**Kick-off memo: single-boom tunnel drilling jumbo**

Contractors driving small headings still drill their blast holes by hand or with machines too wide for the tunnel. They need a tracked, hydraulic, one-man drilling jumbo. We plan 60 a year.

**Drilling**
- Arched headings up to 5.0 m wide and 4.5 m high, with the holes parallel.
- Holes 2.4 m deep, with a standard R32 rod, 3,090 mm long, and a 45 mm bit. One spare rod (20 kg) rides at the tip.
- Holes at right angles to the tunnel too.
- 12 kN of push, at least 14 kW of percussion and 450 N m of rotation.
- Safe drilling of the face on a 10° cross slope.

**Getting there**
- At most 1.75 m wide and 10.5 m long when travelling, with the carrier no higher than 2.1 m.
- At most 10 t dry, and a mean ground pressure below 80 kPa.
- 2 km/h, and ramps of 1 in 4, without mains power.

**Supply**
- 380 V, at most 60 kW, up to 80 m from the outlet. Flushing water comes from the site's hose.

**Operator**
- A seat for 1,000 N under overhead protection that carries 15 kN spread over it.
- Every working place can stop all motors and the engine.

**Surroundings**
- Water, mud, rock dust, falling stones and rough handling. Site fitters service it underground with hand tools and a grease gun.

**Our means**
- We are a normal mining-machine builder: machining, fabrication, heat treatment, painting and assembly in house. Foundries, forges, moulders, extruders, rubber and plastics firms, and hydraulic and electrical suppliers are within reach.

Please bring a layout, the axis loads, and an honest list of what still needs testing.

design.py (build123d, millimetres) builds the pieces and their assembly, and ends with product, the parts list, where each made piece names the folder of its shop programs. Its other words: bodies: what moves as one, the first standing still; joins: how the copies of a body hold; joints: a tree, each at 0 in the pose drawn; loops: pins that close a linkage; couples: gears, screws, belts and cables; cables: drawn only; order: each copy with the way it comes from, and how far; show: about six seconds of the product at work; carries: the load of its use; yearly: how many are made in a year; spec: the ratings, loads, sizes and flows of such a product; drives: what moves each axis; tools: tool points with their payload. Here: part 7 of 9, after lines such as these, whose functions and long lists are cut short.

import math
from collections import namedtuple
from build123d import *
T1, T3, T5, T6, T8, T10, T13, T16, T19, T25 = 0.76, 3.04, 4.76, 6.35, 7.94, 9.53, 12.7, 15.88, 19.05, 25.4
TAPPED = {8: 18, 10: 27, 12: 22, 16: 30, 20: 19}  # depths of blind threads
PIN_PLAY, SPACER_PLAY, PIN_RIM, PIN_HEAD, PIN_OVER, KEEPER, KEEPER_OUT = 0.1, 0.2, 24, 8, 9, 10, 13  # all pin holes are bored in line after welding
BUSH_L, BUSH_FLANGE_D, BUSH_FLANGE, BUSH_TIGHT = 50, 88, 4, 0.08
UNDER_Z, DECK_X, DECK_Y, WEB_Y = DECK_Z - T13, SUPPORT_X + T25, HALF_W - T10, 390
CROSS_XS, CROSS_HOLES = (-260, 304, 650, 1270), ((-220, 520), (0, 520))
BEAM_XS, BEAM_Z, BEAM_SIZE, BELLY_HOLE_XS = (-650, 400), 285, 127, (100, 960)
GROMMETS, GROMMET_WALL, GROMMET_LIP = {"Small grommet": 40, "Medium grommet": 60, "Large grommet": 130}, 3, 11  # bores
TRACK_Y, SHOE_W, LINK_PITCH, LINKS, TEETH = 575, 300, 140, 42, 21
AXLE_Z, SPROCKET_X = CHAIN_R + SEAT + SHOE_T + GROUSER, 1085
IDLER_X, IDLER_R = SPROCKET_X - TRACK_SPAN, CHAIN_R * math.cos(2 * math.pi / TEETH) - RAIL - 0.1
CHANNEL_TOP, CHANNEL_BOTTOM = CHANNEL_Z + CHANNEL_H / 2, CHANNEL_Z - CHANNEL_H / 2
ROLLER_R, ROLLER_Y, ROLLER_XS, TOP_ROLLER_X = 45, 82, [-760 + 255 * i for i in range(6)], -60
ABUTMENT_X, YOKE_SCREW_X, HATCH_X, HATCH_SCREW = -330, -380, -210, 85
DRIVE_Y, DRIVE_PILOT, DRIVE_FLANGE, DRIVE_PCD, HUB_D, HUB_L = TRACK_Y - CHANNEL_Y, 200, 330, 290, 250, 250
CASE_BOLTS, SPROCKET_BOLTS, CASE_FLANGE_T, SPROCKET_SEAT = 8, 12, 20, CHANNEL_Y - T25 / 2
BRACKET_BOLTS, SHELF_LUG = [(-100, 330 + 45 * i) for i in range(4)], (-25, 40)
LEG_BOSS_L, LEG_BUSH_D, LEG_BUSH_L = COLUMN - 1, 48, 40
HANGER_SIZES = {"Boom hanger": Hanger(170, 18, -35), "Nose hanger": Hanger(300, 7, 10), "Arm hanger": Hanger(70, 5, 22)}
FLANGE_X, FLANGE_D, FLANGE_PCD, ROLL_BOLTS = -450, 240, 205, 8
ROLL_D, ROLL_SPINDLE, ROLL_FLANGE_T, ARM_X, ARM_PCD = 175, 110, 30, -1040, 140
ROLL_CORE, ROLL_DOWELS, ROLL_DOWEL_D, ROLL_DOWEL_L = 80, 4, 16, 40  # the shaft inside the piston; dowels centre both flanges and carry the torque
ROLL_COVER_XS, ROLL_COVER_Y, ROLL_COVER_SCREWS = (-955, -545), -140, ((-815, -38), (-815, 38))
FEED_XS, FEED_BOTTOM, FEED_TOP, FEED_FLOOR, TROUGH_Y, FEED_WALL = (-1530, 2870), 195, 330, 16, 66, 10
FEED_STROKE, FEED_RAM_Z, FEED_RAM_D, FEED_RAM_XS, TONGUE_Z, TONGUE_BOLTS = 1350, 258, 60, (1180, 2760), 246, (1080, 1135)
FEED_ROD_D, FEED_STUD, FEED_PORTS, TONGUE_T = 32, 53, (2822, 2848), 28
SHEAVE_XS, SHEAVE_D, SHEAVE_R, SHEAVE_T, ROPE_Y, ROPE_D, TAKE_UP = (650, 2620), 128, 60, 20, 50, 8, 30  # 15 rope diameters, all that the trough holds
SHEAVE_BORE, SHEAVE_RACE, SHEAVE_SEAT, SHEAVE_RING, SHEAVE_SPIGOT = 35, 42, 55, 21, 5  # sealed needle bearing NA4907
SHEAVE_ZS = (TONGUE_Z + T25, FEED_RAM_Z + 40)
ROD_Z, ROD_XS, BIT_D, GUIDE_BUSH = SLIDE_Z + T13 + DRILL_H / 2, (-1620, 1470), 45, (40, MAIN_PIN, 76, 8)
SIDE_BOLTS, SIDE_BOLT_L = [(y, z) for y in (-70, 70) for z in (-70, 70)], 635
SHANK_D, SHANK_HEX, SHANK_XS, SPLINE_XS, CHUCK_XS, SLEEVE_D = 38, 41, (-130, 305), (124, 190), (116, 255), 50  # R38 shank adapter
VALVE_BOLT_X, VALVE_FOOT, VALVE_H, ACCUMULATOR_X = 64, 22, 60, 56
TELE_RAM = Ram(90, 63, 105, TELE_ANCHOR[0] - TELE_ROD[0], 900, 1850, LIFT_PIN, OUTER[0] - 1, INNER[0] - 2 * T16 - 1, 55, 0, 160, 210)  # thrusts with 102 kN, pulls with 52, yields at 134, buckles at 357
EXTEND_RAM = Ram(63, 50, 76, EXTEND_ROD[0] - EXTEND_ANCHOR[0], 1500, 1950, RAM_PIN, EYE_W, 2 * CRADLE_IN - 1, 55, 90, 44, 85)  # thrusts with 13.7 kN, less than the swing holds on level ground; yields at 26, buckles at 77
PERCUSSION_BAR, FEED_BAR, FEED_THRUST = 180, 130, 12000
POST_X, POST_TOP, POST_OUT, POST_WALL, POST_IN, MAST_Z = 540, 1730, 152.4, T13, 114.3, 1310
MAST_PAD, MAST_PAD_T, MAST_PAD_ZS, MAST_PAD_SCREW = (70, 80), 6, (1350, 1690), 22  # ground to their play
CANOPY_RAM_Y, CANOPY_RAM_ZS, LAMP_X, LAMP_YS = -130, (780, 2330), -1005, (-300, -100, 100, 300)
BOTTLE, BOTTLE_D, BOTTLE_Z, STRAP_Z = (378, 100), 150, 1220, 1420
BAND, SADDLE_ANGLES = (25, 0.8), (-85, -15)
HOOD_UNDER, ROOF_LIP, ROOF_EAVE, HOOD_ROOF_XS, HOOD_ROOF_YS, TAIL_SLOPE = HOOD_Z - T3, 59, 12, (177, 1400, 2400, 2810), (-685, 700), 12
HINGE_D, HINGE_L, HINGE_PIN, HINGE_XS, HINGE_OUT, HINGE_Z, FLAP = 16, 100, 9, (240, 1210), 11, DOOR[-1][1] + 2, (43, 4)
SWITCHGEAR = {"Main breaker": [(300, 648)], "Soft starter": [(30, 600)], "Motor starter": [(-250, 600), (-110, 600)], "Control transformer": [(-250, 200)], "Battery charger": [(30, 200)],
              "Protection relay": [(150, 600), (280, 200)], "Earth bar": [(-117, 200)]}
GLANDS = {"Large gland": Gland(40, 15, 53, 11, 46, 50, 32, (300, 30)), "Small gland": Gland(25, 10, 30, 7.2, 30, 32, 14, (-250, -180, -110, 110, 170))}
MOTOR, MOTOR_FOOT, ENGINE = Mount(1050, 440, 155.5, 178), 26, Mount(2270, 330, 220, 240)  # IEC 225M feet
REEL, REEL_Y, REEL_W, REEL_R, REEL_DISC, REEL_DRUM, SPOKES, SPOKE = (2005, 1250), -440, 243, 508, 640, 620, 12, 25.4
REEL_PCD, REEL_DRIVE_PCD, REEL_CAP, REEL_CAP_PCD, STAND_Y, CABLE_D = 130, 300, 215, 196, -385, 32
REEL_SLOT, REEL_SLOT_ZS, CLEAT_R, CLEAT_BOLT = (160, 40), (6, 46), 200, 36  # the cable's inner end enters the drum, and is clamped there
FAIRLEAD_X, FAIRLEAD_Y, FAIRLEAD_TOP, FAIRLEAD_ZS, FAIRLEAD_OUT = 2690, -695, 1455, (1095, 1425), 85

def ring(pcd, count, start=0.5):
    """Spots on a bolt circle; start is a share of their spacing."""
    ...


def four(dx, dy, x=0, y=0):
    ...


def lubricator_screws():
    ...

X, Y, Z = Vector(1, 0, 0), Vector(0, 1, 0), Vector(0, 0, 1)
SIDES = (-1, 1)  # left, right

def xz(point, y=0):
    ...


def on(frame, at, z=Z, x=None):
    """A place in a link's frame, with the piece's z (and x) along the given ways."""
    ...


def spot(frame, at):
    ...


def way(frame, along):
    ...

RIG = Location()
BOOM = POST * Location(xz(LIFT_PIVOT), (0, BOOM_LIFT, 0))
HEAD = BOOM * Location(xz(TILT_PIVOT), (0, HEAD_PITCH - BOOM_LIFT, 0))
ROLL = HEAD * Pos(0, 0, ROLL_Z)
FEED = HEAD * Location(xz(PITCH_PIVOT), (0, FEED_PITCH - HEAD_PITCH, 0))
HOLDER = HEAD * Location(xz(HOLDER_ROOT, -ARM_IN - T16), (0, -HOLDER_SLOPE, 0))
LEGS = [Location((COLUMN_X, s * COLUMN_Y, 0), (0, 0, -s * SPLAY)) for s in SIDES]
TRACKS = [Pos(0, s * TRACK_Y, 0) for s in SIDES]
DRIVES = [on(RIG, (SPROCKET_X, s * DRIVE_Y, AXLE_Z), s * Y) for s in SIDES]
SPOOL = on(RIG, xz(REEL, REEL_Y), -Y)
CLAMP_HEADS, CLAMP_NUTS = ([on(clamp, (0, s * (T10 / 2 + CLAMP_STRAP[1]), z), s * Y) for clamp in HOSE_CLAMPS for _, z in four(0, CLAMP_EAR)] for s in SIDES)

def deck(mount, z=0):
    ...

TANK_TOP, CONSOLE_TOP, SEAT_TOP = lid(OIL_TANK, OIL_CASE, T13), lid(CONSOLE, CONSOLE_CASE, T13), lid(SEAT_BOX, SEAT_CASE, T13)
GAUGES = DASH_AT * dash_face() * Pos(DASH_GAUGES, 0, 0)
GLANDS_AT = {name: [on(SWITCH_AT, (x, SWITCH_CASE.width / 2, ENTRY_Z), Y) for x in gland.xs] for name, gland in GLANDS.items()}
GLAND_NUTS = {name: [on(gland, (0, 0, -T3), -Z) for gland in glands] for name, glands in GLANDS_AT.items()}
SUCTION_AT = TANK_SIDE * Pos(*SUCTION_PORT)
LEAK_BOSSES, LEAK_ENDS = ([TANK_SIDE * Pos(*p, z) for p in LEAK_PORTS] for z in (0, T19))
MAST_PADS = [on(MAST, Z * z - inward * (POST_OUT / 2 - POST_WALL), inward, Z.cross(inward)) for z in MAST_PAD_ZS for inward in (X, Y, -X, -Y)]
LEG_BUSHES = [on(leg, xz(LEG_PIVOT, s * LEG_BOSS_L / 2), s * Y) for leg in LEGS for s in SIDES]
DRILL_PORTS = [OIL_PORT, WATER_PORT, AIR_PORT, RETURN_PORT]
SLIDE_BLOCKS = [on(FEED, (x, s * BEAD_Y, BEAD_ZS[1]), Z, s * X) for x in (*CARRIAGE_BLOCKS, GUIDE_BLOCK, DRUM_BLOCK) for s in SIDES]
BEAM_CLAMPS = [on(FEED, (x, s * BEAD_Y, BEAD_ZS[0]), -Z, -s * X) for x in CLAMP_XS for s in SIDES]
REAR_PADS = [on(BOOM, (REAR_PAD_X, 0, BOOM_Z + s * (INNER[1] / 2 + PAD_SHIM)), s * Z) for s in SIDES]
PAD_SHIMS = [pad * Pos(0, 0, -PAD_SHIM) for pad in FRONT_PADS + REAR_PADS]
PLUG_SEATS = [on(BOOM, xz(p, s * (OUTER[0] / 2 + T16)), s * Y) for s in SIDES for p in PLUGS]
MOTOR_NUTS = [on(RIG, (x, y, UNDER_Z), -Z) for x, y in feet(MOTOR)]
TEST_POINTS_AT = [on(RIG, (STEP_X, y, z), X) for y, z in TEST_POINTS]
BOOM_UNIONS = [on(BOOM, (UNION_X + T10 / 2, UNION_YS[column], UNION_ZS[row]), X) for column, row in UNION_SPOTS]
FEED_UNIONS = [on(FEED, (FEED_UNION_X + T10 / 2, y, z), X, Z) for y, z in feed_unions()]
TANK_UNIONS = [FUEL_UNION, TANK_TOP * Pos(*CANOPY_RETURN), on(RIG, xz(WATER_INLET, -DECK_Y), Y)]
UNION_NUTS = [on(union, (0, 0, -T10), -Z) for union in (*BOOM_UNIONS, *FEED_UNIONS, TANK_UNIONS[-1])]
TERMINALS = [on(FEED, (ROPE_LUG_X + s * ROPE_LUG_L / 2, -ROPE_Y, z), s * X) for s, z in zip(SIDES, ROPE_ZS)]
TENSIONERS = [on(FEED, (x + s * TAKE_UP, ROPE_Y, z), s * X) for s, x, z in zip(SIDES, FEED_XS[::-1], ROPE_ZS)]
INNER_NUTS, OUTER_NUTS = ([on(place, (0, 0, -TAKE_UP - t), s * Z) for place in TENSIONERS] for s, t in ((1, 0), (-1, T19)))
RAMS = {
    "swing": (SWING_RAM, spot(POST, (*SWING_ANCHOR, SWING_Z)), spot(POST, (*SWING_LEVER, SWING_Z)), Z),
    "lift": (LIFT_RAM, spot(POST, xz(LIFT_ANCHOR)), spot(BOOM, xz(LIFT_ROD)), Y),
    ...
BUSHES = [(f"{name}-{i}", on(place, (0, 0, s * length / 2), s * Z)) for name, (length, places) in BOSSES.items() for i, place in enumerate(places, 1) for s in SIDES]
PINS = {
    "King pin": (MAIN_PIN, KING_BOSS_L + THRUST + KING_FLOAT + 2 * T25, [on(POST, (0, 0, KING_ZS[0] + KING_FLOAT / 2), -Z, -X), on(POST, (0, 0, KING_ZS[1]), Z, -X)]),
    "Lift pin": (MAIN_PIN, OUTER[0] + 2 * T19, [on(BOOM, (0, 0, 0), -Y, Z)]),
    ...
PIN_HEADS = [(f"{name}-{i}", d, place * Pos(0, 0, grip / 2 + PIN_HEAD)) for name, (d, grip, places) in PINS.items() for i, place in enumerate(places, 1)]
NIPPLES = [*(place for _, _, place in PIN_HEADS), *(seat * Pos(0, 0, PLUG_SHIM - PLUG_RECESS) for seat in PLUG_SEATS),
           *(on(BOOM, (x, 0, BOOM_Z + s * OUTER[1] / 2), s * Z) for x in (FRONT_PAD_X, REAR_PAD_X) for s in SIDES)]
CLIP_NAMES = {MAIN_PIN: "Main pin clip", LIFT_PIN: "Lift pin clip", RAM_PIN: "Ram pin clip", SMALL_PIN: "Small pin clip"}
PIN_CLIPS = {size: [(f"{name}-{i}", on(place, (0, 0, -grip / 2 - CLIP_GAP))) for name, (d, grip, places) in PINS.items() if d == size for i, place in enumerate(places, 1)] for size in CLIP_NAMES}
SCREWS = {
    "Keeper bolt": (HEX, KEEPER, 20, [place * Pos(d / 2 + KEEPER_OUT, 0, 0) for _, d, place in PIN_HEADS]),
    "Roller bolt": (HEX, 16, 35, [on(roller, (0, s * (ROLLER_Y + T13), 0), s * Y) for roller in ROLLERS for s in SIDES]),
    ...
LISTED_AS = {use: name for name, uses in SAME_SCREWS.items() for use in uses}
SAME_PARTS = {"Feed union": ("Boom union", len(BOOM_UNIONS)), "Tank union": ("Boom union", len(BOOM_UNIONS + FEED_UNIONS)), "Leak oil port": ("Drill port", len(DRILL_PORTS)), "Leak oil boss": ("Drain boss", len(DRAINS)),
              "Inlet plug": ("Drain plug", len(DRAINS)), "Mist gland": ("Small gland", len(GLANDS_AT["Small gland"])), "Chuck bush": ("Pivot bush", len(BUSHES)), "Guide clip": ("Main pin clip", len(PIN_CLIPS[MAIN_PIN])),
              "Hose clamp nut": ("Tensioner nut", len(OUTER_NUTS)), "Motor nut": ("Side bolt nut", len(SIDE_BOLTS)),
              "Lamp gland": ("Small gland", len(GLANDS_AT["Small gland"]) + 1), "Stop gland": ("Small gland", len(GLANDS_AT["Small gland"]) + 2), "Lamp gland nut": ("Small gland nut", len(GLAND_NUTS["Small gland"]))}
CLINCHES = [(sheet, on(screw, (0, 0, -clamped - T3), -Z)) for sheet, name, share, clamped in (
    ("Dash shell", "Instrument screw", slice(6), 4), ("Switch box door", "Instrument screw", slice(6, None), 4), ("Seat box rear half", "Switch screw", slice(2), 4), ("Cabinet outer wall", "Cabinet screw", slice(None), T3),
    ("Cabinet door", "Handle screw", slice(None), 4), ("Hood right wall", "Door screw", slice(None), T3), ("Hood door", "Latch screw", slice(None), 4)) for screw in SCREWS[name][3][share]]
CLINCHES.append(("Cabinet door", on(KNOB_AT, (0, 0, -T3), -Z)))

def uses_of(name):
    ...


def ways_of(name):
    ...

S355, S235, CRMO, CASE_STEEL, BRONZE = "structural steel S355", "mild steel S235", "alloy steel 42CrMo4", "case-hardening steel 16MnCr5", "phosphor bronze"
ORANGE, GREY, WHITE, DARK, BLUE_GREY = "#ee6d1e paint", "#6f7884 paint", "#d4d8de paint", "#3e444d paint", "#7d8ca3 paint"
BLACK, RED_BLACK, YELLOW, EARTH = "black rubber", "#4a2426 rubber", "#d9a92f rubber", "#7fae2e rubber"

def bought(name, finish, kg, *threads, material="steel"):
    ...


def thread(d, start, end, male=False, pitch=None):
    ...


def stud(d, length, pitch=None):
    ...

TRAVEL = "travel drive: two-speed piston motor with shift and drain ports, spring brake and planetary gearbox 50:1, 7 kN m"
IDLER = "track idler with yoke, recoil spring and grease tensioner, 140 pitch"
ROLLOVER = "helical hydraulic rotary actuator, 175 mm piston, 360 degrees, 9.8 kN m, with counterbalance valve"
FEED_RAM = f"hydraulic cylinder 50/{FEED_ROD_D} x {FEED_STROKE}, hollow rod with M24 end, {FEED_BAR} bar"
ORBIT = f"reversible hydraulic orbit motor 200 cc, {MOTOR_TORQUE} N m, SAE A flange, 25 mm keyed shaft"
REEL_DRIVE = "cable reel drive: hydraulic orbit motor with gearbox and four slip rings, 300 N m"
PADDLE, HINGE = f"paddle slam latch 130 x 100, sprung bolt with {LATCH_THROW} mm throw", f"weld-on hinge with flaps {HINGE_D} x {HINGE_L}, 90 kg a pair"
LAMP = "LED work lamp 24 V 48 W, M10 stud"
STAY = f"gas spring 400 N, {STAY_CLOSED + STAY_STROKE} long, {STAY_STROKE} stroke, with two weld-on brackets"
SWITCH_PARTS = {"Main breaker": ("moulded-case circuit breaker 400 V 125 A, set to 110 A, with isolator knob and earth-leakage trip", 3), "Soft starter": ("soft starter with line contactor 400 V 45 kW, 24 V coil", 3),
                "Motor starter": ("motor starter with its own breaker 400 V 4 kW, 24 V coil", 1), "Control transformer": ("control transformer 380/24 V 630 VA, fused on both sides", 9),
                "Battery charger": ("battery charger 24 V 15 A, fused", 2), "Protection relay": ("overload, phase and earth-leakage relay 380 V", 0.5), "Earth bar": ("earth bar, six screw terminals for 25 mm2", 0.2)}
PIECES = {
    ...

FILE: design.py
    "Travel hub": bought(TRAVEL, GREY, 38, *(thread(16, (x, y, SPROCKET_SEAT), (x, y, 88.2)) for x, y in ring(DRIVE_PCD, SPROCKET_BOLTS))),
    "Idler yoke": bought(IDLER, DARK, 48, thread(12, (YOKE_SCREW_X - IDLER_X, 0, CHANNEL_TOP - AXLE_Z), (YOKE_SCREW_X - IDLER_X, 0, CHANNEL_TOP - AXLE_Z - 28))),
    "Idler": bought(IDLER, DARK, 44),
    "Track roller": bought("sealed track roller 90 mm, centre flange, M16 ends", DARK, 5.5, *(thread(16, (0, 0, s * ROLLER_Y), (0, 0, s * (ROLLER_Y - 28))) for s in SIDES)),
    "Track chain": bought(f"track chain {LINKS * LINK_PITCH} mm long, with triple-grouser shoes", "#2f3338 paint", 310),
    "Roll shaft": bought(ROLLOVER, "#565f6d paint", 42),
    "Roll housing": bought(ROLLOVER, "#565f6d paint", 75, *(thread(16, (ARM_X, y, z), (ARM_X + 30, y, z)) for y, z in ring(ARM_PCD, ROLL_BOLTS)),
                           *(thread(10, xz(p, ROLL_COVER_Y + T5), xz(p, ROLL_COVER_Y + 29)) for p in ROLL_COVER_SCREWS)),
    "Feed barrel": bought(FEED_RAM, DARK, 13, *(thread(16, (x, 0, TONGUE_Z), (x, 0, TONGUE_Z - TONGUE_T)) for x in TONGUE_BOLTS), thread(16, (SHEAVE_XS[1], 0, SHEAVE_ZS[1] - SHEAVE_SPIGOT - 0.5), (SHEAVE_XS[1], 0, SHEAVE_ZS[1] - 22))),
    "Feed rod": bought(FEED_RAM, "chrome", 10, thread(24, (FEED_XS[1], 0, 0), (FEED_XS[1] + FEED_STUD, 0, 0), True)),
    "Feed valve": bought(f"hydraulic valve block with two separate circuits: counterbalance valves for the drill feed, {EXTEND_RAM.bar} bar reducing valve for the extension", "aluminium", 9, material="aluminium"),
    "Rope terminal": bought("swaged threaded terminal M12 for 8 mm compacted wire rope, 65 kN", "stainless steel", 0.1, stud(12, 16)),
    "Rope tensioner": bought("swaged threaded terminal M12 x 80 for 8 mm compacted wire rope, 65 kN", "stainless steel", 0.15, stud(12, 80)),
    "Nose pad": bought("rubber feed pad 190 x 55 with steel backing", "#34383e rubber", 3, material="steel and rubber"),
    "Drill seal": bought("PTFE-faced NBR rod seal 38 x 45, 15 m/s", "black rubber", 0.004, material="rubber NBR"), "Tail seal": bought("PTFE-faced NBR rod seal 30 x 37, 15 m/s", "black rubber", 0.003, material="rubber NBR"),
    "Drain plug": bought("screw plug DIN 908 M20x1.5 with NBR sealing ring", "zinc steel", 0.04, stud(20, 14, 1.5)),
    "Drill port": bought("hose end with port stud M20x1.5", "zinc steel", 0.13, stud(20, 13, 1.5)),
    "Gallery plug": bought("expander sealing plug 10 mm", "steel", 0.007),
    "Rotation motor": bought(ORBIT, DARK, 7.5), "Rotation shaft": bought(ORBIT, "steel", 0.32),
    "Accumulator": bought("diaphragm accumulator 0.32 l 250 bar, M24x1.5", DARK, 3.2, stud(24, 14, 1.5)),
    "Shuttle valve": bought("pilot-operated 3/2 percussion valve on a sub-plate with O-rings, 250 bar, two accumulator seats M24x1.5", "blackened steel", 5.5,
                            *(thread(24, (x, y, VALVE_H), (x, y, VALVE_H - 17), pitch=1.5) for x, y in four(ACCUMULATOR_X, 0))),
    "Shank": bought("shank adapter R38 x 435", "blackened steel", 3.8, thread(SHANK_D, (0, 0, SHANK_XS[0]), (0, 0, SHANK_XS[0] + 85), True, 12.7)),
    "Coupling": bought("coupling sleeve R38 to R32", "blackened steel", 1.8, thread(SHANK_D, (0, 0, 0), (0, 0, 80), pitch=12.7), thread(32, (0, 0, -80), (0, 0, 0), pitch=12.7)),
    "Drill rod": bought("drifter rod R32 hex 32 x 3090", "#8a8580 paint", 19.5, *(thread(32, (0, 0, x), (0, 0, x - s * 88), True, 12.7) for s, x in zip(SIDES, ROD_XS))),
    "Bit": bought("button bit R32 45 mm", "#c9a23a paint", 0.8, thread(32, (0, 0, 0), (0, 0, 50), pitch=12.7)),
    "Work lamp": bought(LAMP, "black paint", 0.9, thread(10, (0, 0, 0), (0, 0, 12), True), material="aluminium"), "Lamp lens": bought(LAMP, "#f2f5f8 plastic", 0.05, material="PC"),
    "Roof lamp": bought("LED interior lamp 24 V 10 W", "#f2f5f8 plastic", 0.3, material="PC"),
    "Beacon": bought("LED beacon 24 V 6 W, M12 stud", "#d8242c plastic", 0.3, stud(12, T13), material="PC"),
    **{name: bought(f"rubber edge trim ring, {d} mm bore, for 12.7 mm plate", BLACK, round(d / 1800, 3), material="rubber NBR") for name, d in GROMMETS.items()},
    "Dash grommet": bought("rubber grommet, 60 mm bore, for 3 mm sheet", BLACK, 0.025, material="rubber NBR"),
    "Extinguisher": bought("powder fire extinguisher 4 kg", "#c62128 paint", 6.5),
    "Bottle band": bought(f"weld-on band clip for a {BOTTLE_D} mm extinguisher, {BAND[0]} x {BAND[1]}, with over-centre latch", "zinc steel", 0.12, material=S235),
    "Door handle": bought("bridge handle 180", "black plastic", 0.15, material="PA6"),
    "Sight glass": bought("sight window for the drill lubricator", "#7f9cc4 plastic", 0.1, material="PC"),
    "Door latch": bought(PADDLE, "black paint", 0.35), "Latch bolt": bought(PADDLE, "zinc steel", 0.05),
    "Hinge post": bought(HINGE, "black paint", 0.22, material=S235), "Hinge leaf": bought(HINGE, "black paint", 0.14, material=S235),
    "Gas spring tube": bought(STAY, "black paint", 0.4), "Gas spring rod": bought(STAY, "chrome", 0.3), "Gas spring bracket": bought(STAY, "black paint", 0.08, material=S235),
    "Door knob": bought("T-handle 80 with M6 stud", "black plastic", 0.04, stud(6, 8), material="PA6"),
    "Drilling manifold": bought(f"hydraulic drilling control manifold, 250 bar, with reducing valves: {TELE_RAM.bar} bar for the telescope, {FEED_BAR} bar for the drill feed", DARK, 62, *(thread(8, xz(p, -60), xz(p, TAPPED[8] - 61)) for p in lubricator_screws())),
    "Lubricator": bought("rock drill lubricator: 2 l oil vessel with filler, level tube and adjustable mist nozzle, 10 bar, 400 l/min", "aluminium", 3.5, material="aluminium"),
    "Canopy valve": bought("single-spool lever valve, closed centre, spring centred, 20 l/min 250 bar", "#2b2e33 paint", 3.5, material="cast iron"),
    "Valve bank": bought("six-section lever valve bank, spring centred, ports M22x1.5 underneath, 80 l/min 250 bar", "#2b2e33 paint", 19, material="cast iron"),
    "Seat": bought("low-back operator's seat", "#2f7fc8 plastic", 12, material="steel and foam"),
    "Battery": bought("starter battery 12 V 80 Ah in its tray", "black plastic", 21, material="PP"),
    "Return filter": bought("tank-top return filter 10 micron, 300 l/min, three inlets, with filler, breather and dipstick", "aluminium", 7, material="aluminium"),
    "Gauge cluster": bought("three pressure gauges 63 mm, 250 bar, on a bar", "black paint", 0.9),
    "Key panel": bought("switch panel 24 V with fuses: engine key, motor start, lights, beacon", "black plastic", 0.6, material="PA6"),
    "Stop button": bought("boxed mushroom stop switch, latching, 2 NC, 24 V, IP65 with its gasket", "#d8242c plastic", 0.2, material="PA6"),
    "Lamp row": bought("row of four pilot lights 24 V 1 W, IP65 with its gasket", "#5a2a26 plastic", 0.3, material="PC"),
    "Lifting eye": bought("lifting eye M20, 78 mm ring, for the hood alone", "#7c8ea0 paint", 0.5, stud(20, 30)),
    "Filler cap": bought("vented filler cap M36x2", "black plastic", 0.1, stud(36, 14, 2), material="PA6"),
    **{name: bought(label, "light grey plastic", kg, material="PA6-GF30 V0") for name, (label, kg) in SWITCH_PARTS.items()},
    **{name: bought(f"brass cable gland M{gland.thread}x1.5, IP68, for cable of {round(0.7 * gland.cable)} to {gland.cable} mm", "chrome", round(gland.thread**2 / 9000, 2), stud(gland.thread, gland.reach, 1.5), material="brass") for name, gland in GLANDS.items()},
    **{f"{name} nut": bought(f"gland lock nut M{gland.thread}x1.5", "chrome", gland.thread / 1000, thread(gland.thread, (0, 0, 0), (0, 0, 6), pitch=1.5), material="brass") for name, gland in GLANDS.items()},
    "Battery fuse": bought("battery post clamp with 250 A fuse", "#d8242c plastic", 0.15, material="PA6"),
    "Main motor": bought("motor and pump set: IEC 225M 380 V 45 kW 1480 rpm with 100 cc piston pump, 55 cc gear pump and suction manifold", "#3d6fa8 paint", 426, material="cast iron"),
    "Engine": bought("diesel power unit 37 kW with radiator, starter and tramming pump", DARK, 330, material="cast iron"),
    "Compressor": bought("piston compressor set 380 V 3 kW, 400 l/min", "#3d6fa8 paint", 58, material="cast iron"),
    "Oil cooler": bought("shell and tube oil cooler 30 kW, water cooled", GREY, 24),
    "Water pump": bought("vertical water booster pump 380 V 4 kW, 15 bar", "#b83a26 paint", 52, material="cast iron"),
    "Reel drive": bought(REEL_DRIVE, DARK, 48),
    "Reel hub": bought(REEL_DRIVE, "steel", 10, *(thread(12, (x, y, 0), (x, y, -22)) for x, y in ring(REEL_PCD, 6))),
    "Trailing cable": bought("trailing cable 4 x 25 mm2, 32 mm, 100 m", "#d9a92f plastic", 185, material="copper and rubber"),
    "Fairlead roller": bought("conveyor roller 63 x 320, M12 ends", DARK, 2, thread(12, (0, 0, 0), (0, 0, 22)), thread(12, (0, 0, FAIRLEAD_ZS[1] - FAIRLEAD_ZS[0] - T10), (0, 0, FAIRLEAD_ZS[1] - FAIRLEAD_ZS[0] - T10 - 22))),
}


# ---- Order of assembly. A step also says which body its copies belong to, and what they are joined to.


def listed(use, i):
    name, before = SAME_PARTS.get(use, (use, 0))
    return f"{name}-{before + i}"


def named(text):
    """Copies from a short list: "Deck" is Deck-1, "Lug:3" is Lug-3, and "Lug:1-4" is all four."""
    copies = []
    for item in text.split(", "):
        name, _, numbers = item.partition(":")
        first, _, last = (numbers or "1").partition("-")
        copies += [listed(name, i) for i in range(int(first), int(last or first) + 1)]
    return copies


def put(copies, along=None, travel=60, frame=RIG, bodies=None, **joins):
    """One step. Each keyword is a join (weld, press, glue ...) from each of its copies to each of those named."""
    step = {"put": [copies] if copies.startswith("@") else named(copies), "bodies": bodies}
    if along is not None:
        step |= {"from": way(frame, along).normalized(), "travel": travel}
    return [step | {"joins": [[a, b, kind] for kind, others in joins.items() for a in step["put"] for b in named(others)]}]


def opened(copies):
    return {"put": named(copies), "in_place": "opened"}


def welds(copies, others):
    return [{"joins": [[a, b, "weld"] for a in named(copies) for b in named(others)]}]


def group(name, steps, along, travel=60, frame=RIG):
    """Built aside, then brought in as one."""
    return [{"group": name, "steps": steps}, *put("@" + name, along, travel, frame)]


def of(body, steps):
    """Gives a body to the steps that have none yet."""
    return [step | ({"steps": of(body, step["steps"])} if "steps" in step else {"bodies": step.get("bodies") or [body]}) for step in steps]


def axial(name, places, travel, first=1, last=None, past=None):
    """Copies that come in along their own z, one step for each way. past gives a place's further moves round what stands over it."""
    steps = {}
    for i, place in list(enumerate(places, 1))[first - 1 : last]:
        moves = [way(place, Z) * travel, *(past(place) if past else ())]
        steps.setdefault(tuple(tuple(round(v, 3) for v in move) for move in moves), []).append(listed(name, i))
    return [{"put": copies, "path": [list(move) for move in moves]} for moves, copies in steps.items()]


def screwed(use, first=1, last=None, past=None):
    name = LISTED_AS.get(use, use)
    before = [place for other in uses_of(name)[: uses_of(name).index(use)] for place in SCREWS[other][3]]
    return axial(name, before + SCREWS[use][3], SCREWS[use][2] + 1, len(before) + first, last and len(before) + last, past)


def outward(frame, reach):
    """A step away from a frame's z axis, then on along it."""
    return lambda place: [way(frame, Vector(*tuple((frame.inverse() * place).position)[:2]).normalized()) * reach, way(place, Z) * 300]


def sideways(frame, reach):
    """A step away from a frame's plane y = 0."""
    return lambda place: [way(frame, Y) * math.copysign(reach, (frame.inverse() * place).position.Y)]


def pinned(text):
    """Pins, each with its keeper bolt, its grease nipple and its circlip."""
    steps = []
    for pin in named(text):
        name, _, number = pin.rpartition("-")
        (d, grip, places), keeper = PINS[name], 1 + [copy for copy, _, _ in PIN_HEADS].index(pin)
        clip = 1 + [copy for copy, _ in PIN_CLIPS[d]].index(pin)
        steps += axial(name, places, grip + PIN_OVER + 2, int(number), int(number)) + screwed("Keeper bolt", keeper, keeper)
        steps += axial("Grease nipple", NIPPLES, 8, keeper, keeper)
        steps += put(f"{CLIP_NAMES[d]}:{clip}", -Z, PIN_OVER, places[int(number) - 1], snap=pin.replace("-", ":"))
    return steps


def clinched(sheet, along, travel=60, more=()):
    """A sheet that gets its nuts before it is fitted."""
    nuts = [step for i, (host, place) in enumerate(CLINCHES, 1) if host == sheet for step in put(f"Clinch nut:{i}", Z, 20, place, press=sheet)]
    return group(sheet.lower(), put(sheet) + nuts + list(more), along, travel)


def bushed(text):
    return [step for i, (boss, place) in enumerate(BUSHES, 1) if boss in named(text) for step in put(f"Pivot bush:{i}", Z, BUSH_L, place, press=boss.replace("-", ":"))]


def ram(name, along, travel, frame=RIG, piece=None, number=1, bodies=None):
    piece = piece or name.capitalize()
    return put(f"{piece} barrel:{number}, {piece} rod:{number}", along, travel, frame, bodies or [f"{name} barrel", f"{name} rod"])


def case(name, inside=(), lift=500, walls=None):
    """A welded case of a base, two halves and a lid. walls: the halves, if they differ, and the steps that put them on."""
    halves, steps = walls or (f"{name} half:1-2", put(f"{name} half:1", Z, weld=f"{name} base") + put(f"{name} half:2", Z, 520, weld=f"{name} base, {name} half:1"))
    return group(name.lower(), put(f"{name} base") + steps + put(f"{name} lid", Z, weld=halves) + list(inside), Z, lift)


def drain(i, tank):
    return put(f"Drain boss:{i}", -Z, weld=f"{tank} base") + put(f"Drain plug:{i}", -Z, 20)


def track_frame(i, s):
    left, right, inner, outer = 2 * i - 1, 2 * i, 2 * i - (s > 0), 2 * i - (s < 0)
    channels, plates = f"Track channel:{left}-{right}", f"Spring abutment:{i}, Track diaphragm:{4 * i - 3}-{4 * i}"
    steps = [*put(f"Track channel:{inner}"), *put(plates, s * Y, 130, weld=f"Track channel:{inner}"), *put(f"Track channel:{outer}", s * Y, 130, weld=plates),
             *put(f"Track top plate:{i}", Z, weld=channels), *put(f"Track end plate:{i}", X, weld=channels), *put(f"Drive plate:{i}", -s * Y, weld=f"Track channel:{inner}"),
             *put(f"Drive rib:{left}-{right}", -s * Y, weld=f"Drive plate:{i}"), *put(f"Lashing lug:{i}", Z, weld=f"Track channel:{outer}")]
    for k in (left, right):
        steps += put(f"Roller guard:{k}", -Z, weld=f"Track channel:{k}") + put(f"Top roller lug:{k}", Z, weld=f"Track channel:{k}")
    return group(f"track frame {i}", steps, s * Y, 400) + welds(f"Track channel:{inner}", "Track beam:1-2") + welds(f"Drive rib:{left}-{right}", f"Frame web:{i}")


def running_gear(i, s, hand):
    per_track = len(ROLLER_XS) + 1
    top = per_track * i
    return [*put(f"Idler yoke:{i}, Idler:{i}", -X, 950, bodies=["frame", f"{hand} idler"]), *screwed("Yoke bolt", i, i),
            *put(f"Track roller:{top - per_track + 1}-{top - 1}", -Z, 140), *put(f"Track roller:{top}", Z, 100), *screwed("Roller bolt", 2 * (top - per_track) + 1, 2 * top, lambda place: [way(place, Z) * 36, Z * -450]),
            *put(f"Travel motor:{i}, Travel hub:{i}", s * Y, 300, bodies=["frame", f"{hand} track"]), *screwed("Drive bolt", CASE_BOLTS * (i - 1) + 1, CASE_BOLTS * i, outward(DRIVES[i - 1], 40)),
            *of(f"{hand} track", put(f"Sprocket:{i}", s * Y, 160) + screwed("Sprocket bolt", SPROCKET_BOLTS * (i - 1) + 1, SPROCKET_BOLTS * i)),
            opened(f"Track chain:{i}"), *put(f"Tensioner hatch:{i}", s * Y), *screwed("Hatch bolt", 2 * i - 1, 2 * i)]


def leg_bracket(i, leg):
    a, b = 2 * i - 1, 2 * i
    steps = [*put(f"Leg column:{i}"), *put(f"Leg cheek:{a}", -Y, 60, leg, weld=f"Leg column:{i}"), *put(f"Leg cheek:{b}", Y, 60, leg, weld=f"Leg column:{i}"),
             *put(f"Leg shelf:{a}", -Z, weld=f"Leg column:{i}"), *put(f"Leg shelf:{b}", Z, weld=f"Leg column:{i}"),
             *put(f"Leg back plate:{i}", X, weld=f"Leg shelf:{a}-{b}"), *put(f"Lashing lug:{i + 2}", Z, weld=f"Leg shelf:{b}")]
    return group(f"leg bracket {i}", steps, -X, 100) + screwed("Bracket bolt", len(BRACKET_BOLTS) * (i - 1) + 1, len(BRACKET_BOLTS) * i) + welds(f"Leg shelf:{a}-{b}", "Front plate")


def outrigger(i, leg, hand):
    a, b = 2 * i - 1, 2 * i
    beam = [*put(f"Leg tube:{i}"), *put(f"Leg side:{a}", -Y, 60, leg, weld=f"Leg tube:{i}"), *put(f"Leg side:{b}", Y, 60, leg, weld=f"Leg tube:{i}"), *put(f"Leg boss:{i}", Y, 110, leg, weld=f"Leg side:{a}-{b}"),
            *(step for k in (a, b) for step in put(f"Leg bush:{k}", Z, LEG_BUSH_L + 2, LEG_BUSHES[k - 1], press=f"Leg boss:{i}"))]
    foot = put(f"Foot plate:{i}") + put(f"Foot lug:{a}", Z, weld=f"Foot plate:{i}") + put(f"Foot lug:{b}", Z, weld=f"Foot plate:{i}")
    return [*of(f"{hand} leg", group(f"{hand} leg", beam, -X, 150, leg)), *pinned(f"Leg pin:{a}"), *of(f"{hand} foot", group(f"{hand} foot", foot, -Z, 110)),
            *ram(f"{hand} leg", Vector(-2, 0, 1), 250, leg, "Leg", i), *pinned(f"Leg pin:{b}"), *of(f"{hand} leg", pinned(f"Short pin:{a}-{b}"))]


def lined(block, liner, i, place):
    n = 2 * (i + len(SLIDE_BLOCKS) * (block == "Beam clamp"))
    ends = put(f"Liner keeper:{n - 1}", -X, 20, place) + put(f"Liner keeper:{n}", X, 20, place) + screwed("Liner bolt", n - 1, n)
    return group(f"{block.lower()} {i}", put(f"{block}:{i}") + put(f"{liner}:{i}", -Y, 40, place) + ends, -Z if block == "Slide block" else Y, 80, place)


def slides(first, last):
    return [step for i in range(first, last + 1) for step in lined("Slide block", "Slide liner", i, SLIDE_BLOCKS[i - 1])] + screwed("Slide bolt", 2 * first - 1, 2 * last)


def tensioner(i):
    """A rope's end, with a nut on each side of the beam's end plate."""
    stud_end = put(f"Rope tensioner:{i}") + put(f"Jam nut:{i}", -Z, 70, TENSIONERS[i - 1])
    return group(f"tensioner {i}", stud_end, Z, 90, TENSIONERS[i - 1]) + axial("Tensioner nut", OUTER_NUTS, 35, i, i)


def sheave(i, end):
    bearing = put(f"Sheave bearing:{i}, Sheave race:{i}", Z, 30, FEED, [f"{end} sheave", "feed barrel"]) + [{"joins": [[f"Sheave bearing-{i}", f"Sheave-{i}", "press"]]}]
    return of(f"{end} sheave", group(f"{end} sheave", put(f"Sheave:{i}") + bearing, Z, 80, FEED))


def hanger(i, name):
    """A link with its clamp, which is opened again for the hoses."""
    steps = [*put(f"Clamp rubber:{i}"), *put(f"Hose clamp:{2 * i - 1}", Y, 80), *put(name, -Y), *put(f"Hose clamp:{2 * i}", -Y, 80),
             *screwed("Hose clamp bolt", 2 * i - 1, 2 * i), *axial("Hose clamp nut", CLAMP_NUTS, 25, 2 * i - 1, 2 * i)]
    return of(name.lower(), group(name.lower(), steps, -Y, 40)) + put(f"Hanger washer:{i}", -Y, 20) + screwed("Hanger bolt", i, i)


def inserted(name, places):
    """Pads that come down the canopy's post, and are then pushed out to its wall."""
    return axial(name, places, 12, past=lambda place: [Z * (POST_TOP + MAST_PAD[1] - place.position.Z)])


def past_bottle(place):
    """The way up from the post's foot, round the extinguisher's shelf."""
    under = place.position.Y > 0 and place.position.X < POST_X
    return [Z * 300, Y * -200, Z * 800] if under else [Z * 1100]


def stay(i, wall):
    copies = f"Gas spring bracket:{2 * i - 1}-{2 * i}, Gas spring rod:{i}, Gas spring tube:{i}"
    return put(copies, -Y, 120, bodies=["frame", "hood door", f"stay rod {i}", f"stay tube {i}"]) + welds(f"Gas spring bracket:{2 * i - 1}", wall)


def hinge(i):
    """It slides in behind the roof's lip."""
    step = {"put": named(f"Hinge post:{i}, Hinge leaf:{i}"), "path": [[HOOD_ROOF_XS[1] - HINGE_XS[i - 1], 0, 0], [0, 0, -120], [0, -200, 0]], "bodies": ["frame", "hood door"]}
    return [step, *welds(f"Hinge post:{i}", f"Hood header:{i}"), *welds(f"Hinge leaf:{i}", "Hood door")]


WEBS, CROSS = "Frame web:1-2", f"Cross plate:1-{len(CROSS_XS)}"
FRAME_STEPS = [
    *put("Belly plate"), *put("Boom support", Z, weld="Belly plate"), *put("Support rib:1-2", Z, 500, weld="Belly plate, Boom support"), *put(CROSS, Z, weld="Belly plate"), *put("Post pad", Z, weld="Cross plate:2-3"),
    *put("Swing anchor lug:1", -X, weld="Cross plate:1"), *put("Swing anchor lug:2", -X, weld="Cross plate:1"),
    *put("Frame web:1", -Y, weld=f"Belly plate, Boom support, {CROSS}"), *put("Frame web:2", Y, weld=f"Belly plate, Boom support, {CROSS}"),
    *put("Track beam:1-2", -Y, 900, weld=WEBS), *put("King lug:1-4", -X, weld="Boom support"), *put("Front plate", -X, weld=WEBS),
    *put("Fender:1", -Y, weld="Frame web:1"), *put("Fender:2", Y, weld="Frame web:2"), *put("Tow pad:1", -Y, weld="Fender:1"), *put("Tow pad:2", Y, weld="Fender:2"), *put("Rear bulkhead", X, weld=WEBS),
    *put("Front deck", Z, 950, weld=f"{WEBS}, Boom support, Support rib:1-2"), *put("Rear deck", Z, weld=f"{WEBS}, Rear bulkhead, Front deck"),
    *put("Skirt:1", -Y, weld="Rear deck, Rear bulkhead"), *put("Skirt:2", Y, weld="Rear deck, Rear bulkhead"), *put("Tail plate", X, weld="Rear deck, Skirt:1-2"),
    *put("Deck edge:1", -Y, weld="Front deck"), *put("Deck edge:2", Y, weld="Front deck"), *put("Latch keeper", Z, weld="Deck edge:1"),
    *put("Support gusset:1-2", X, weld="Boom support, Front deck"), *put("Support cap", Z, weld="Boom support, Support gusset:1-2"),
    *put("Pedestal wall:1-2", Z, weld="Front deck"), *put("Lamp guard", Z, 150, weld="Front deck, Pedestal wall"), *put("Lamp guard cheek", -Y, weld="Lamp guard"), *put("Pedestal side", -Y, weld="Front deck, Pedestal wall:1-2"),
    *put("Pedestal top", Z, weld="Pedestal side, Pedestal wall:1-2"), *put("Cabinet inner wall", Z, weld="Pedestal top"), *clinched("Cabinet outer wall", Z), *welds("Cabinet outer wall", "Pedestal top"),
    *put("Cabinet shell", Z, 620, weld="Cabinet inner wall, Cabinet outer wall"),
    *put("Rest post", Z, weld="Front deck"), *put("Rest beam", Z, weld="Rest post"), *put("Rest cap:1", -X, weld="Rest beam"), *put("Rest cap:2", X, weld="Rest beam"),
    *put("Reel stand", Z, weld="Rear deck"), *put("Stand gusset:1-2", Y, weld="Rear deck, Reel stand"), *put("Fairlead post", Z, weld="Rear deck"), *put("Fairlead arm:1-2", X, weld="Fairlead post"),
    *track_frame(1, -1), *track_frame(2, 1), *running_gear(1, -1, "left"), *running_gear(2, 1, "right"), *leg_bracket(1, LEGS[0]), *leg_bracket(2, LEGS[1]),
    *ram("swing", -X, 1300), *pinned("Fork pin:1"), *outrigger(1, LEGS[0], "left"), *outrigger(2, LEGS[1], "right"),
]
DOOR_EARTH_STEPS = put("Earth stud", -Y, 20, press="Switch box door") + put("Door lug", Y, 20) + put("Earth nut", Y, 20)
SWITCH_STEPS = [
    *put("Switch box base"), *put("Switch box", Z, weld="Switch box base"), *put("Gear plate", Z, 700, weld="Switch box"), *put("Switch box frame", -Y, weld="Switch box, Switch box base"),
    *put("Switch box lid", Z, weld="Switch box, Switch box frame"),
    *(step for name in GLANDS for step in axial(name, GLANDS_AT[name], 20) + axial(f"{name} nut", GLAND_NUTS[name], 260)),
    *put(", ".join(f"{name}:1-{len(spots)}" for name, spots in SWITCHGEAR.items()), -Y, 260), *screwed("Gear screw"), *put("Switch door gasket", -Y),
    *clinched("Switch box door", -Y, more=DOOR_EARTH_STEPS), *screwed("Switch door screw"), *put("Knob grommet", -Y, 40),
    *put("Lamp row, Stop button:2", -Y), *screwed("Instrument screw", 7),
]
DASH_STEPS = [*put("Dash side:1-2", Z, weld="Oil tank lid"), *clinched("Dash shell", Z, 460), *welds("Dash shell", "Dash side:1-2"), opened("Dash grommet:1-2")]
TANK_WALLS = "Oil tank half, Oil tank inner half", [
    *put("Oil tank inner half", Z, weld="Oil tank base"), *put("Oil tank half", Z, 520, weld="Oil tank base, Oil tank inner half"),
    *put("Oil tank baffle", Z, 470, weld="Oil tank base, Oil tank half, Oil tank inner half"), *put("Suction pad, Leak oil boss:1-3", -Y, weld="Oil tank inner half"),
]
SUCTION_STEPS = put("Suction valve", -Y) + screwed("Suction bolt", past=lambda place: [Z * math.copysign(100, place.position.Z - SUCTION_AT.position.Z)])
SEAT_WALLS = "Seat box half, Seat box rear half", [*put("Seat box half", Z, weld="Seat box base"), *clinched("Seat box rear half", Z, 320), *welds("Seat box rear half", "Seat box base, Seat box half")]
WALLS = "Hood front wall, Hood reel wall, Hood right wall"

HOOD_STEPS = [
    *clinched("Hood right wall", None), *put("Hood front wall", -Y, weld="Hood right wall"), *put("Hood rear wall", X, weld="Hood right wall"), *put("Hood reel wall", -X, weld="Hood rear wall"),
    *put("Hood header:1", -Y, weld="Hood front wall"), *put("Hood header:2", -Y, weld="Hood reel wall"), *put("Front bearer", Z, weld="Hood header:2, Hood right wall"), *put("Rear bearer", Z, weld="Hood reel wall, Hood right wall"),
    *put("Hood roof", Z, 80, weld=f"{WALLS}, Hood header:1-2, Front bearer"), *put("Roof lip, Long roof lip", -X, weld="Hood roof"),
    *put("Hood tail roof", Z, 80, weld="Hood roof, Hood reel wall, Hood right wall, Hood rear wall, Rear bearer"),
    *put("Hood tab:1-2", -X, weld="Hood front wall"), *put("Hood tab:3-4", -Y, weld="Hood reel wall"), *put("Hood tab:5-6", X, weld="Hood rear wall"), *put("Lifting eye:1-2", Z, 35),
    opened("Dash grommet:3, Suction grommet"),
]
REEL_STEPS = [
    *put("Reel inner disc"), *put("Reel drum", -Y, weld="Reel inner disc"), *put("Reel outer disc", -Y, weld="Reel drum"),
    *put(f"Reel spoke:1-{SPOKES}", Y, weld="Reel inner disc"), *put("Reel rim:1", Y, weld=f"Reel spoke:1-{SPOKES}"),
    *put(f"Reel spoke:{SPOKES + 1}-{2 * SPOKES}", -Y, weld="Reel outer disc"), *put("Reel rim:2", -Y, weld=f"Reel spoke:{SPOKES + 1}-{2 * SPOKES}"),
    {"put": ["Trailing cable-1"], "in_place": "wound", "joins": [["Trailing cable-1", "Reel drum-1", "linked"]]},
    {"put": ["Cable cleat-1"], "path": [list(way(SPOOL, move)) for move in (Z * 40, Y * CLEAT_R, Z * REEL_W)]}, *screwed("Cleat bolt"),
]
POST_STEPS = [*put("Post base"), *put("Canopy post", Z, weld="Post base"), *put("Post gusset:1-2", -X, weld="Post base, Canopy post"), *put("Post lug:1-2", Z, weld="Post base"),
              *put("Bottle shelf, Bottle saddle", -X, weld="Canopy post"), *put("Bottle band", Vector(-1, 1, 0), weld="Bottle saddle"), *inserted("Mast pad", MAST_PADS), *screwed("Mast pad screw"),
              *ram("canopy", Z, 100), *pinned("Canopy pin:1")]
CANOPY_STEPS = [
    *put("Canopy roof"), *put("Canopy mast", -Z, weld="Canopy roof"), *put("Mast foot", -Z, weld="Canopy mast"),
    *put("Canopy spine:1-2", -Z, 130, weld="Canopy roof, Canopy mast"), *put("Roof lug:1-2", -Z, 130, weld="Canopy roof"),
    *put("Canopy fascia:1-2", -Z, 90, weld="Canopy roof"), *put("Canopy rib:1-3", -Z, 120, weld="Canopy roof, Canopy spine:1"), *put("Canopy rib:4-6", -Z, 120, weld="Canopy roof, Canopy spine:2"),
    *put("Roof lamp", -Y), *screwed("Roof lamp screw"), *put("Lamp plate", -Z, 90, weld="Canopy roof, Canopy fascia:1"), *put("Lamp gland", X, 20), *put("Lamp gland nut", -X, 20),
    *(step for i in range(1, len(LAMP_YS) + 1) for step in put(f"Work lamp:{i}, Lamp lens:{i}", -Z, 80)),
]
CARRIER_STEPS = [
    *(opened(f"{name}:1-{len(ways_of(name))}") for name in GROMMETS), *put("Earth lug", Z, 20), *screwed("Earth bolt"),
    *put("Main motor, Engine, Compressor, Oil cooler, Water pump, Battery:1-2", Z, 900), *screwed("Motor bolt", past=lambda place: [*sideways(deck(MOTOR), 90)(place), Z * 600]),
    *axial("Motor nut", MOTOR_NUTS, 25, past=lambda place: [X * 700 if place.position.Y > WEB_Y else Vector(BELLY_HOLE_XS[1], 0, UNDER_Z) - place.position, Z * -500]), *screwed("Unit bolt"),
    *put("Battery fuse", Z, 40, clamp="Battery:2"),
    *case("Oil tank", DASH_STEPS + drain(1, "Oil tank") + SUCTION_STEPS, walls=TANK_WALLS), *case("Fuel tank", put("Filler neck", Z, weld="Fuel tank lid") + drain(2, "Fuel tank")),
    *case("Console"), *case("Seat box", put("Battery switch", Y) + screwed("Switch screw", 1, 2), walls=SEAT_WALLS), *group("switchboard", SWITCH_STEPS, Z, 900), *screwed("Case bolt"),
    *put("Valve bank:1-3, Seat, Return filter, Tank cover, Stop button:3-4", Z, 360), *screwed("Switch screw", 3), *screwed("Lid bolt", 1, 12), *screwed("Lid bolt", 13, 16, outward(SEAT_TOP, 110)), *screwed("Lid bolt", 17),
    *axial("Tank union", TANK_UNIONS, 100), *axial("Union nut", UNION_NUTS, 100, len(UNION_NUTS)), *axial("Leak oil port", LEAK_ENDS, 20), *put("Canopy valve", Z), *screwed("Canopy valve bolt"), *put("Stop gland", -Y, 20),
    *put("Gauge cluster, Stop button:1", Z, 60, GAUGES), *put("Key panel", -X), *screwed("Instrument screw", 1, 6),
    *put("Drilling manifold", -X, 600), *screwed("Manifold bolt"), *put("Lubricator", -Y, 120), *screwed("Lubricator screw"), *axial("Test point", TEST_POINTS_AT, 30),
    *clinched("Cabinet door", -Y), *screwed("Cabinet screw"), *put("Door handle, Sight glass, Door knob", -Y), *screwed("Handle screw"),
]
HOOD_ON_STEPS = [
    *group("canopy post", POST_STEPS, Z, 1100), *screwed("Post bolt", past=past_bottle),
    *group("hood", HOOD_STEPS, Z, 1100), *screwed("Hood bolt", 1, 4), *screwed("Hood bolt", 5, past=lambda place: [X * 150]), *put("Side door:1-2", Y), *screwed("Door screw"),
    *put("Filler cap", Z, 20),
    *(step for i, wall in ((1, "front"), (2, "reel")) for step in stay(i, f"Hood {wall} wall")), *of("hood door", clinched("Hood door", -Y)), *welds("Gas spring bracket:2, Gas spring bracket:4", "Hood door"),
    *(step for i in (1, 2) for step in hinge(i)),
    {"put": ["Door latch-1", "Latch bolt-1"], "path": [[0, 0, 22], [0, -40, 0]], "bodies": ["hood door", "latch"]}, *of("hood door", screwed("Latch screw")),
    *put("Reel drive, Reel hub", -Y, 400, bodies=["frame", "reel"]), *screwed("Reel drive bolt"),
    *of("reel", group("reel", REEL_STEPS, -Y, 330) + screwed("Reel bolt") + put("Reel cap", -Y) + screwed("Cap screw")),
    *put("Fairlead roller", X, 80), *screwed("Fairlead bolt"), *put("Step plate", Z, 85), *screwed("Step bolt"), *put("Beacon", Z, 20),
    *group("handrail", put("Handrail") + put("Rail foot:1-2", -Z, weld="Handrail"), Z, 700), *screwed("Rail bolt"),
    *put("Extinguisher", Z, 250, rests="Bottle shelf", clamp="Bottle band"), *of("canopy", group("canopy", CANOPY_STEPS, Z, 400) + pinned("Canopy pin:2")),
]
SWING_POST_STEPS = [
    *put("Post side:1"), *put("Post spine, Post back, King boss:1-2", Y, weld="Post side:1"), *put("Post side:2", Y, weld="Post spine, Post back, King boss:1-2"), *put("Lift boss", Y, 200, weld="Post side:1-2"),
    *put("Swing lever:1-2", Y, weld="Post side:2"), *bushed("King boss:1-2, Lift boss"),
]
INNER_STEPS = [
    *put("Inner tube"), *put("Nose cheek:1", -Y, weld="Inner tube"), *put("Nose bridge", Y, weld="Nose cheek:1"), *put("Nose cheek:2", Y, weld="Inner tube, Nose bridge"),
    *(step for i in (1, 2) for step in put(f"Eye pad:{i}", -X, 300, BOOM, weld=f"Nose cheek:{i}")),
    *put("Hanger stud:2", -Y, weld="Nose cheek:1"), *axial("Pad shim", PAD_SHIMS, 30, 3), *axial("Rear pad", REAR_PADS, 30), *screwed("Rear pad screw"),
]
BOOM_STEPS = [
    *put("Outer tube"), *put("Boom collar", -X, 40, BOOM, weld="Outer tube"), *put("Root cheek:1, Boom doubler:1, Union plate", -Y, weld="Outer tube"), *put("Root cheek:2, Boom doubler:2", Y, weld="Outer tube"),
    *put("Lift lug:1-2", -Z, 60, BOOM, weld="Outer tube"), *put("Hanger stud:1", -Y, weld="Boom doubler:1"),
    *of("inner boom", group("inner boom", INNER_STEPS, -X, 1600, BOOM)), *put("Pad shim:1-2", -X, 560, BOOM), *put("Front pad:1-2", -X, 560, BOOM), *screwed("Front pad bolt"),
    *axial("Plug shim", PLUG_SEATS, 20), *axial("Wear plug", PLUG_SEATS, 45), *axial("Grease nipple", NIPPLES, 20, len(PIN_HEADS) + 1),
    *ram("telescope", X, 2350, BOOM, bodies=["boom", "inner boom"]), *pinned("Telescope pin"), *of("inner boom", pinned("Telescope rod pin")), *axial("Boom union", BOOM_UNIONS, 100),
    *axial("Union nut", UNION_NUTS, 100, 1, len(BOOM_UNIONS)),
]
HEAD_STEPS = [
    *put("Head face"), *put("Head lever:1-2", X, 60, HEAD, weld="Head face"), *put("Tilt boss", Y, 150, weld="Head lever:1-2"), *put("Head lug:1-2", -X, 60, HEAD, weld="Head face"),
    *put("Cylinder guard", X, 60, HEAD, weld="Head face"), *put("Guard pad:1-2", X, 150, HEAD, weld="Cylinder guard"), *bushed("Tilt boss"), *ram("head swing", X, 1050, HEAD), *pinned("Guard pin"),
]
KNUCKLE_STEPS = [*put("Knuckle flange"), *put("Knuckle plate:1-2", X, 60, HEAD, weld="Knuckle flange"), *put("Knuckle boss", Z, 170, HEAD, weld="Knuckle plate:1-2"), *bushed("Knuckle boss"),
                 *put(f"Roll dowel:1-{ROLL_DOWELS}", -X, 30, HEAD, press="Knuckle flange")]
ARM_STEPS = [
    *put("Arm face"), *put("Arm side:1-2", -X, 60, HEAD, weld="Arm face"), *put("Arm saddle", -Z, 60, HEAD, weld="Arm face, Arm side:1-2"), *put("Arm web", -X, 150, HEAD, weld="Arm side:1-2"),
    *put("Pitch boss", Y, 230, weld="Arm side:1-2"), *put("Hose holder", -Y, weld="Arm side:1"), *put("Holder collar", -X, 180, HOLDER, weld="Hose holder"), *put("Hanger stud:3", -X, 60, HOLDER, weld="Hose holder"), *bushed("Pitch boss"),
    *put(f"Roll dowel:{ROLL_DOWELS + 1}-{2 * ROLL_DOWELS}", X, 30, HEAD, press="Arm face"),
]
CRADLE_STEPS = [
    *put("Cradle floor"), *put("Cradle side:1", -Y, weld="Cradle floor"), *put("Cradle side:2", Y, weld="Cradle floor"), *put("Cradle top", Z, 60, FEED, weld="Cradle side:1-2"),
    *put("Pitch lug:1-2", -Z, 60, FEED, weld="Cradle floor"), *put("Cradle doubler:1", -Y, weld="Cradle side:1"), *put("Cradle doubler:2", Y, weld="Cradle side:2"),
    *put("Clamp seat:1-2", Z, 60, FEED, weld="Cradle top"), *put("Seat rib:1-3", -Y, weld="Cradle side:1"), *put("Seat rib:4-6", Y, weld="Cradle side:2"),
    *welds("Seat rib:1-2, Seat rib:4-5", "Clamp seat:1"), *welds("Seat rib:3, Seat rib:6", "Clamp seat:2"),
]
CYLINDER_STEPS = [
    *put("Drill cylinder"), *put("Piston guide", -X, 70, FEED, press="Drill cylinder"), *put("Drill seal:4", -X, 30, FEED), *of("piston", put("Piston", X, 350, FEED)),
    *put("Tail guide", X, 90, FEED, press="Drill cylinder"), *put("Tail seal", X, 50, FEED), *put("Dowel:3-4", -X, 30, FEED, press="Drill cylinder"), *put("Dowel:5-6", X, 30, FEED, press="Drill cylinder"),
    *put("Gallery plug:1-3", Y, 20, press="Drill cylinder"), *put("Inlet plug", -Y, 20), *put("Shuttle valve", Z, 20, FEED), *screwed("Shuttle valve screw"), *put("Accumulator:1-2", Z, 20, FEED),
]
DAMPER_STEPS = [
    *put("Damper housing"), *put("Dowel:7-8", -X, 30, FEED, press="Damper housing"), *put("Gallery plug:4", -Y, 20, press="Damper housing"), *put("Gallery ring:3-4", X, 20, FEED),
    *of("damper", group("damper piston", [*put("Damper piston"), opened("Damper front ring, Damper rear ring")], -X, 70, FEED)),
]
DRILL_STEPS = [
    *put("Gear housing"), *put("Chuck bush:2", -X, 100, FEED, press="Gear housing"), *put("Dowel:1-2", -X, 30, FEED, press="Gear housing"),
    *put("Rotation motor, Rotation shaft", X, 120, FEED, ["carriage", "pinion"]), *screwed("Rotation motor screw"),
    *of("pinion", put("Pinion", -X, 60, FEED)), *of("chuck", group("chuck", put("Chuck") + put("Thrust sleeve", X, 90, FEED), -X, 110, FEED)),
    *group("gear cover", put("Gear cover") + put("Chuck bush:1", X, 60, FEED, press="Gear cover"), -X, 60, FEED), *of("drill steel", put("Shank", -X, 200, FEED)),
    *put("Thrust washer, Thrust bearing", X, 60, FEED, ["chuck", "carriage"]), *group("damper", DAMPER_STEPS, X, 60, FEED),
    *group("flushing head", put("Flushing head") + put("Drill seal:1-3", -X, 120, FEED) + put("Shank bush", -X, 30, FEED, press="Flushing head") + put("Stop ring", X, 30, FEED, press="Flushing head"), -X, 250, FEED),
    *screwed("Flushing head screw"), *group("percussion", CYLINDER_STEPS, X, 200, FEED),
    *group("back head", put("Back head") + put("Gallery ring:1-2", -X, 20, FEED), X, 60, FEED), *put("Side bolt:1-4", X, SIDE_BOLT_L, FEED), *put("Side bolt nut:1-4", X, 30, FEED),
    *axial("Drill port", DRILL_PORTS, 15), *of("drill steel", put("Coupling", -X, 90, FEED)),
]
CARRIAGE_STEPS = [*put("Carriage plate"), *put("Rope lug", -Z, 60, FEED, weld="Carriage plate"), *slides(1, 4), *group("rock drill", DRILL_STEPS, Z, 60, FEED), *screwed("Drill foot bolt"), *axial("Rope terminal", TERMINALS, 20)]
GUIDE_STEPS = [*put("Guide slide"), *put("Guide plate", Z, 60, FEED, weld="Guide slide"), *put("Guide bush:2", X, 30, FEED), *put("Guide clip:2", -X, 20, FEED, snap="Guide bush:2"), *slides(5, 6)]
DRUM_STEPS = [*put("Drum slide"), *slides(7, 8), *put("Drum axle", Z, 60, FEED), *screwed("Drum axle bolt")]
NOSE_STEPS = [
    *put("Nose plate"), *put("Nose rib:1", -Y, weld="Nose plate"), *put("Nose rib:2", Y, weld="Nose plate"), *put("Nose front", -X, 60, FEED, weld="Nose rib:1-2"), *put("Nose cap", Z, 60, FEED, weld="Nose rib:1-2"),
    *put("Guide bush:1", X, 60, FEED), {"put": named("Guide clip"), "path": [list(way(FEED, X * -20)), list(way(FEED, Z * -300))], "joins": [[*named("Guide clip, Guide bush"), "snap"]]}, *tensioner(2),
]
SHELF_STEPS = [*put("Hose shelf"), *put("Shelf foot", Y, weld="Hose shelf"), *put("Shelf upright", Z, 60, FEED, weld="Hose shelf"), *put("Shelf cheek", -Y, weld="Hose shelf, Shelf upright"),
               *put("Shelf web", X, 60, FEED, weld="Shelf upright")]
FEED_STEPS = [
    *put("Feed beam"), *put("Wear strip:5-8", -X, 2250, FEED), *put("Wear strip:1-4", -X, 1150, FEED), *put("Wear strip:9-12", X, 2250, FEED), *put("Wear strip:13-16", X, 1150, FEED),
    *group("extension foot", put("Extension foot") + put("Extension lug:1-2", -Z, 60, FEED, weld="Extension foot"), -Z, 60, FEED), *screwed("Extension foot bolt"),
    *group("hose shelf", SHELF_STEPS, -Y, 60), *screwed("Shelf screw"), *put("Feed valve", Z, 60, FEED), *screwed("Feed valve bolt"), *axial("Feed union", FEED_UNIONS, 100),
    *axial("Union nut", UNION_NUTS, 100, len(BOOM_UNIONS) + 1, len(UNION_NUTS) - 1), *put("Hose plate:1-2", -Y), *screwed("Hose plate screw"), *put("Mist gland", X, 20, FEED), *put("Hose clip:1-3", -Y, 80), *screwed("Hose clip screw"),
    *put("Feed barrel, Feed rod", Z, 130, FEED, ["feed barrel", "feed"]), *of("feed barrel", put("Push bar", Z, 100, FEED) + screwed("Push bar bolt")),
    *of("carriage", group("carriage", CARRIAGE_STEPS, X, 1600, FEED)), *of("feed barrel", put("Sheave washer:1-2", Z, 80, FEED)), *sheave(1, "front"), *sheave(2, "rear"),
    *of("feed barrel", [*put("Sheave washer:3-4", Z, 80, FEED), *put("Sheave post:1-2, Guide post", Z, 80, FEED), *screwed("Front sheave bolt"), *group("drum slide", DRUM_STEPS, X, 450, FEED), *screwed("Rear sheave bolt"),
                        *of("hose drum", put("Hose drum", Z, 220, FEED)), *put("Drum washer", Z, 60, FEED), *screwed("Drum bolt"), *group("rod guide", GUIDE_STEPS, -X, 1600, FEED), *screwed("Guide post bolt")]),
    *group("feed tail", put("Tail end plate") + put("Tail guard", Z, 160, FEED, weld="Tail end plate") + tensioner(1), X, 130, FEED),
    *group("feed nose", NOSE_STEPS, -X, 130, FEED), *screwed("End plate screw"), *put("Feed rod nut", X, 110, FEED),
    *of("drill steel", put("Drill rod", -X, 3150, FEED) + put("Bit", -X, 80, FEED)), *put("Nose pad", -X, 70, FEED), *screwed("Nose pad screw"),
]
HUNG_ON = dict(zip(HANGER_SIZES, ("boom", "inner boom", "arm")))
STEPS = of("frame", [
    *FRAME_STEPS, *CARRIER_STEPS, *HOOD_ON_STEPS,
    *of("post", [{"group": "swing post", "steps": SWING_POST_STEPS}, {"put": ["@swing post"], "path": [[-145, 0, 0], [0, 0, 1300]]}, *pinned("Fork pin:2")]), *pinned("King pin:1-2"),
    *of("boom", group("boom", BOOM_STEPS, -X, 300, BOOM) + pinned("Lift pin")), *ram("lift", Vector(-1, 0, -0.5), 250, BOOM), *of("post", pinned("Lift base pin")), *of("boom", pinned("Lift eye pin")),
    *of("head", group("head", HEAD_STEPS, -X, 250, HEAD)), *of("inner boom", pinned("Tilt pin")), *ram("tilt", Z, 300, BOOM), *of("inner boom", pinned("Nose pin")), *of("head", pinned("Fork pin:3")),
    *of("knuckle", group("knuckle", KNUCKLE_STEPS, -X, 200, HEAD) + pinned("Fork pin:4")), *of("head", pinned("Knuckle pin")),
    *put("Roll shaft, Roll housing", -X, 60, HEAD, ["knuckle", "arm"]), *of("knuckle", screwed("Roll flange screw", past=outward(on(ROLL, (0, 0, 0), X), 70))),
    *of("arm", put("Roll cover", -Y, 100) + screwed("Roll cover bolt") + group("arm", ARM_STEPS, -X, 60, HEAD) + screwed("Arm screw")),
    *ram("pitch", Vector(1, 0, 1), 250, FEED), *of("arm", pinned("Arm pin")), *of("cradle", group("cradle", CRADLE_STEPS, Z, 200, FEED) + pinned("Pitch pin, Fork pin:5")),
    *ram("extension", X, 2200, FEED), *of("cradle", pinned("Cradle pin")), *of("feed", group("feed", FEED_STEPS, Z, 200, FEED) + pinned("Short pin:5")),
    *of("cradle", [step for i, place in enumerate(BEAM_CLAMPS, 1) for step in lined("Beam clamp", "Clamp liner", i, place)] + screwed("Clamp bolt", past=sideways(FEED, 300))),
    *(step for i, (name, body) in enumerate(HUNG_ON.items(), 1) for step in of(body, hanger(i, name))),
])


def flat(steps):
    return [inner for step in steps for inner in (flat(step["steps"]) if "steps" in step else [step])]


def order_of(steps):
    return [{key: order_of(value) if key == "steps" else value for key, value in step.items() if key not in ("joins", "bodies")} for step in steps if "put" in step or "steps" in step]


def bodies_of(steps):
    bodies = {"frame": []}
    for step in flat(steps):
        for i, copy in enumerate(step.get("put", [])):
            if not copy.startswith("@"):
                bodies.setdefault(step["bodies"][i % len(step["bodies"])], []).append(copy)
    return bodies




def joint(kind, name, parent, child, frame, at, axis, span=None, **more):
    return {"name": name, "type": kind, "on": parent, "moves": child, "at": spot(frame, at), "axis": way(frame, axis), **({"range": list(span)} if span else {}), **more}


def ram_joints(name, parent):
    """The cylinder of a hinge swings on its base pin, and its rod slides."""
    sizes, base, tip, axis = RAMS[name]
    out = (tip - base).length - sizes.closed
    return [joint("hinge", f"{name} barrel", parent, f"{name} barrel", RIG, base, axis), joint("slide", f"{name} rod", f"{name} barrel", f"{name} rod", RIG, base, (tip - base).normalized(), (-out, sizes.stroke - out))]


def thrust(sizes, pull=False):
    return sizes.bar / 10 * math.pi / 4 * (sizes.bore**2 - sizes.rod**2 * pull)


def drive(name, by, rated, speed, brake=True):
    return {"joint": name, "by": named(by), "rated": round(rated, -1), "peak": round(1.05 * rated, -1), "speed": speed, "brake": brake}


HANDS = list(zip((1, 2), ("left", "right"), LEGS, TRACKS))
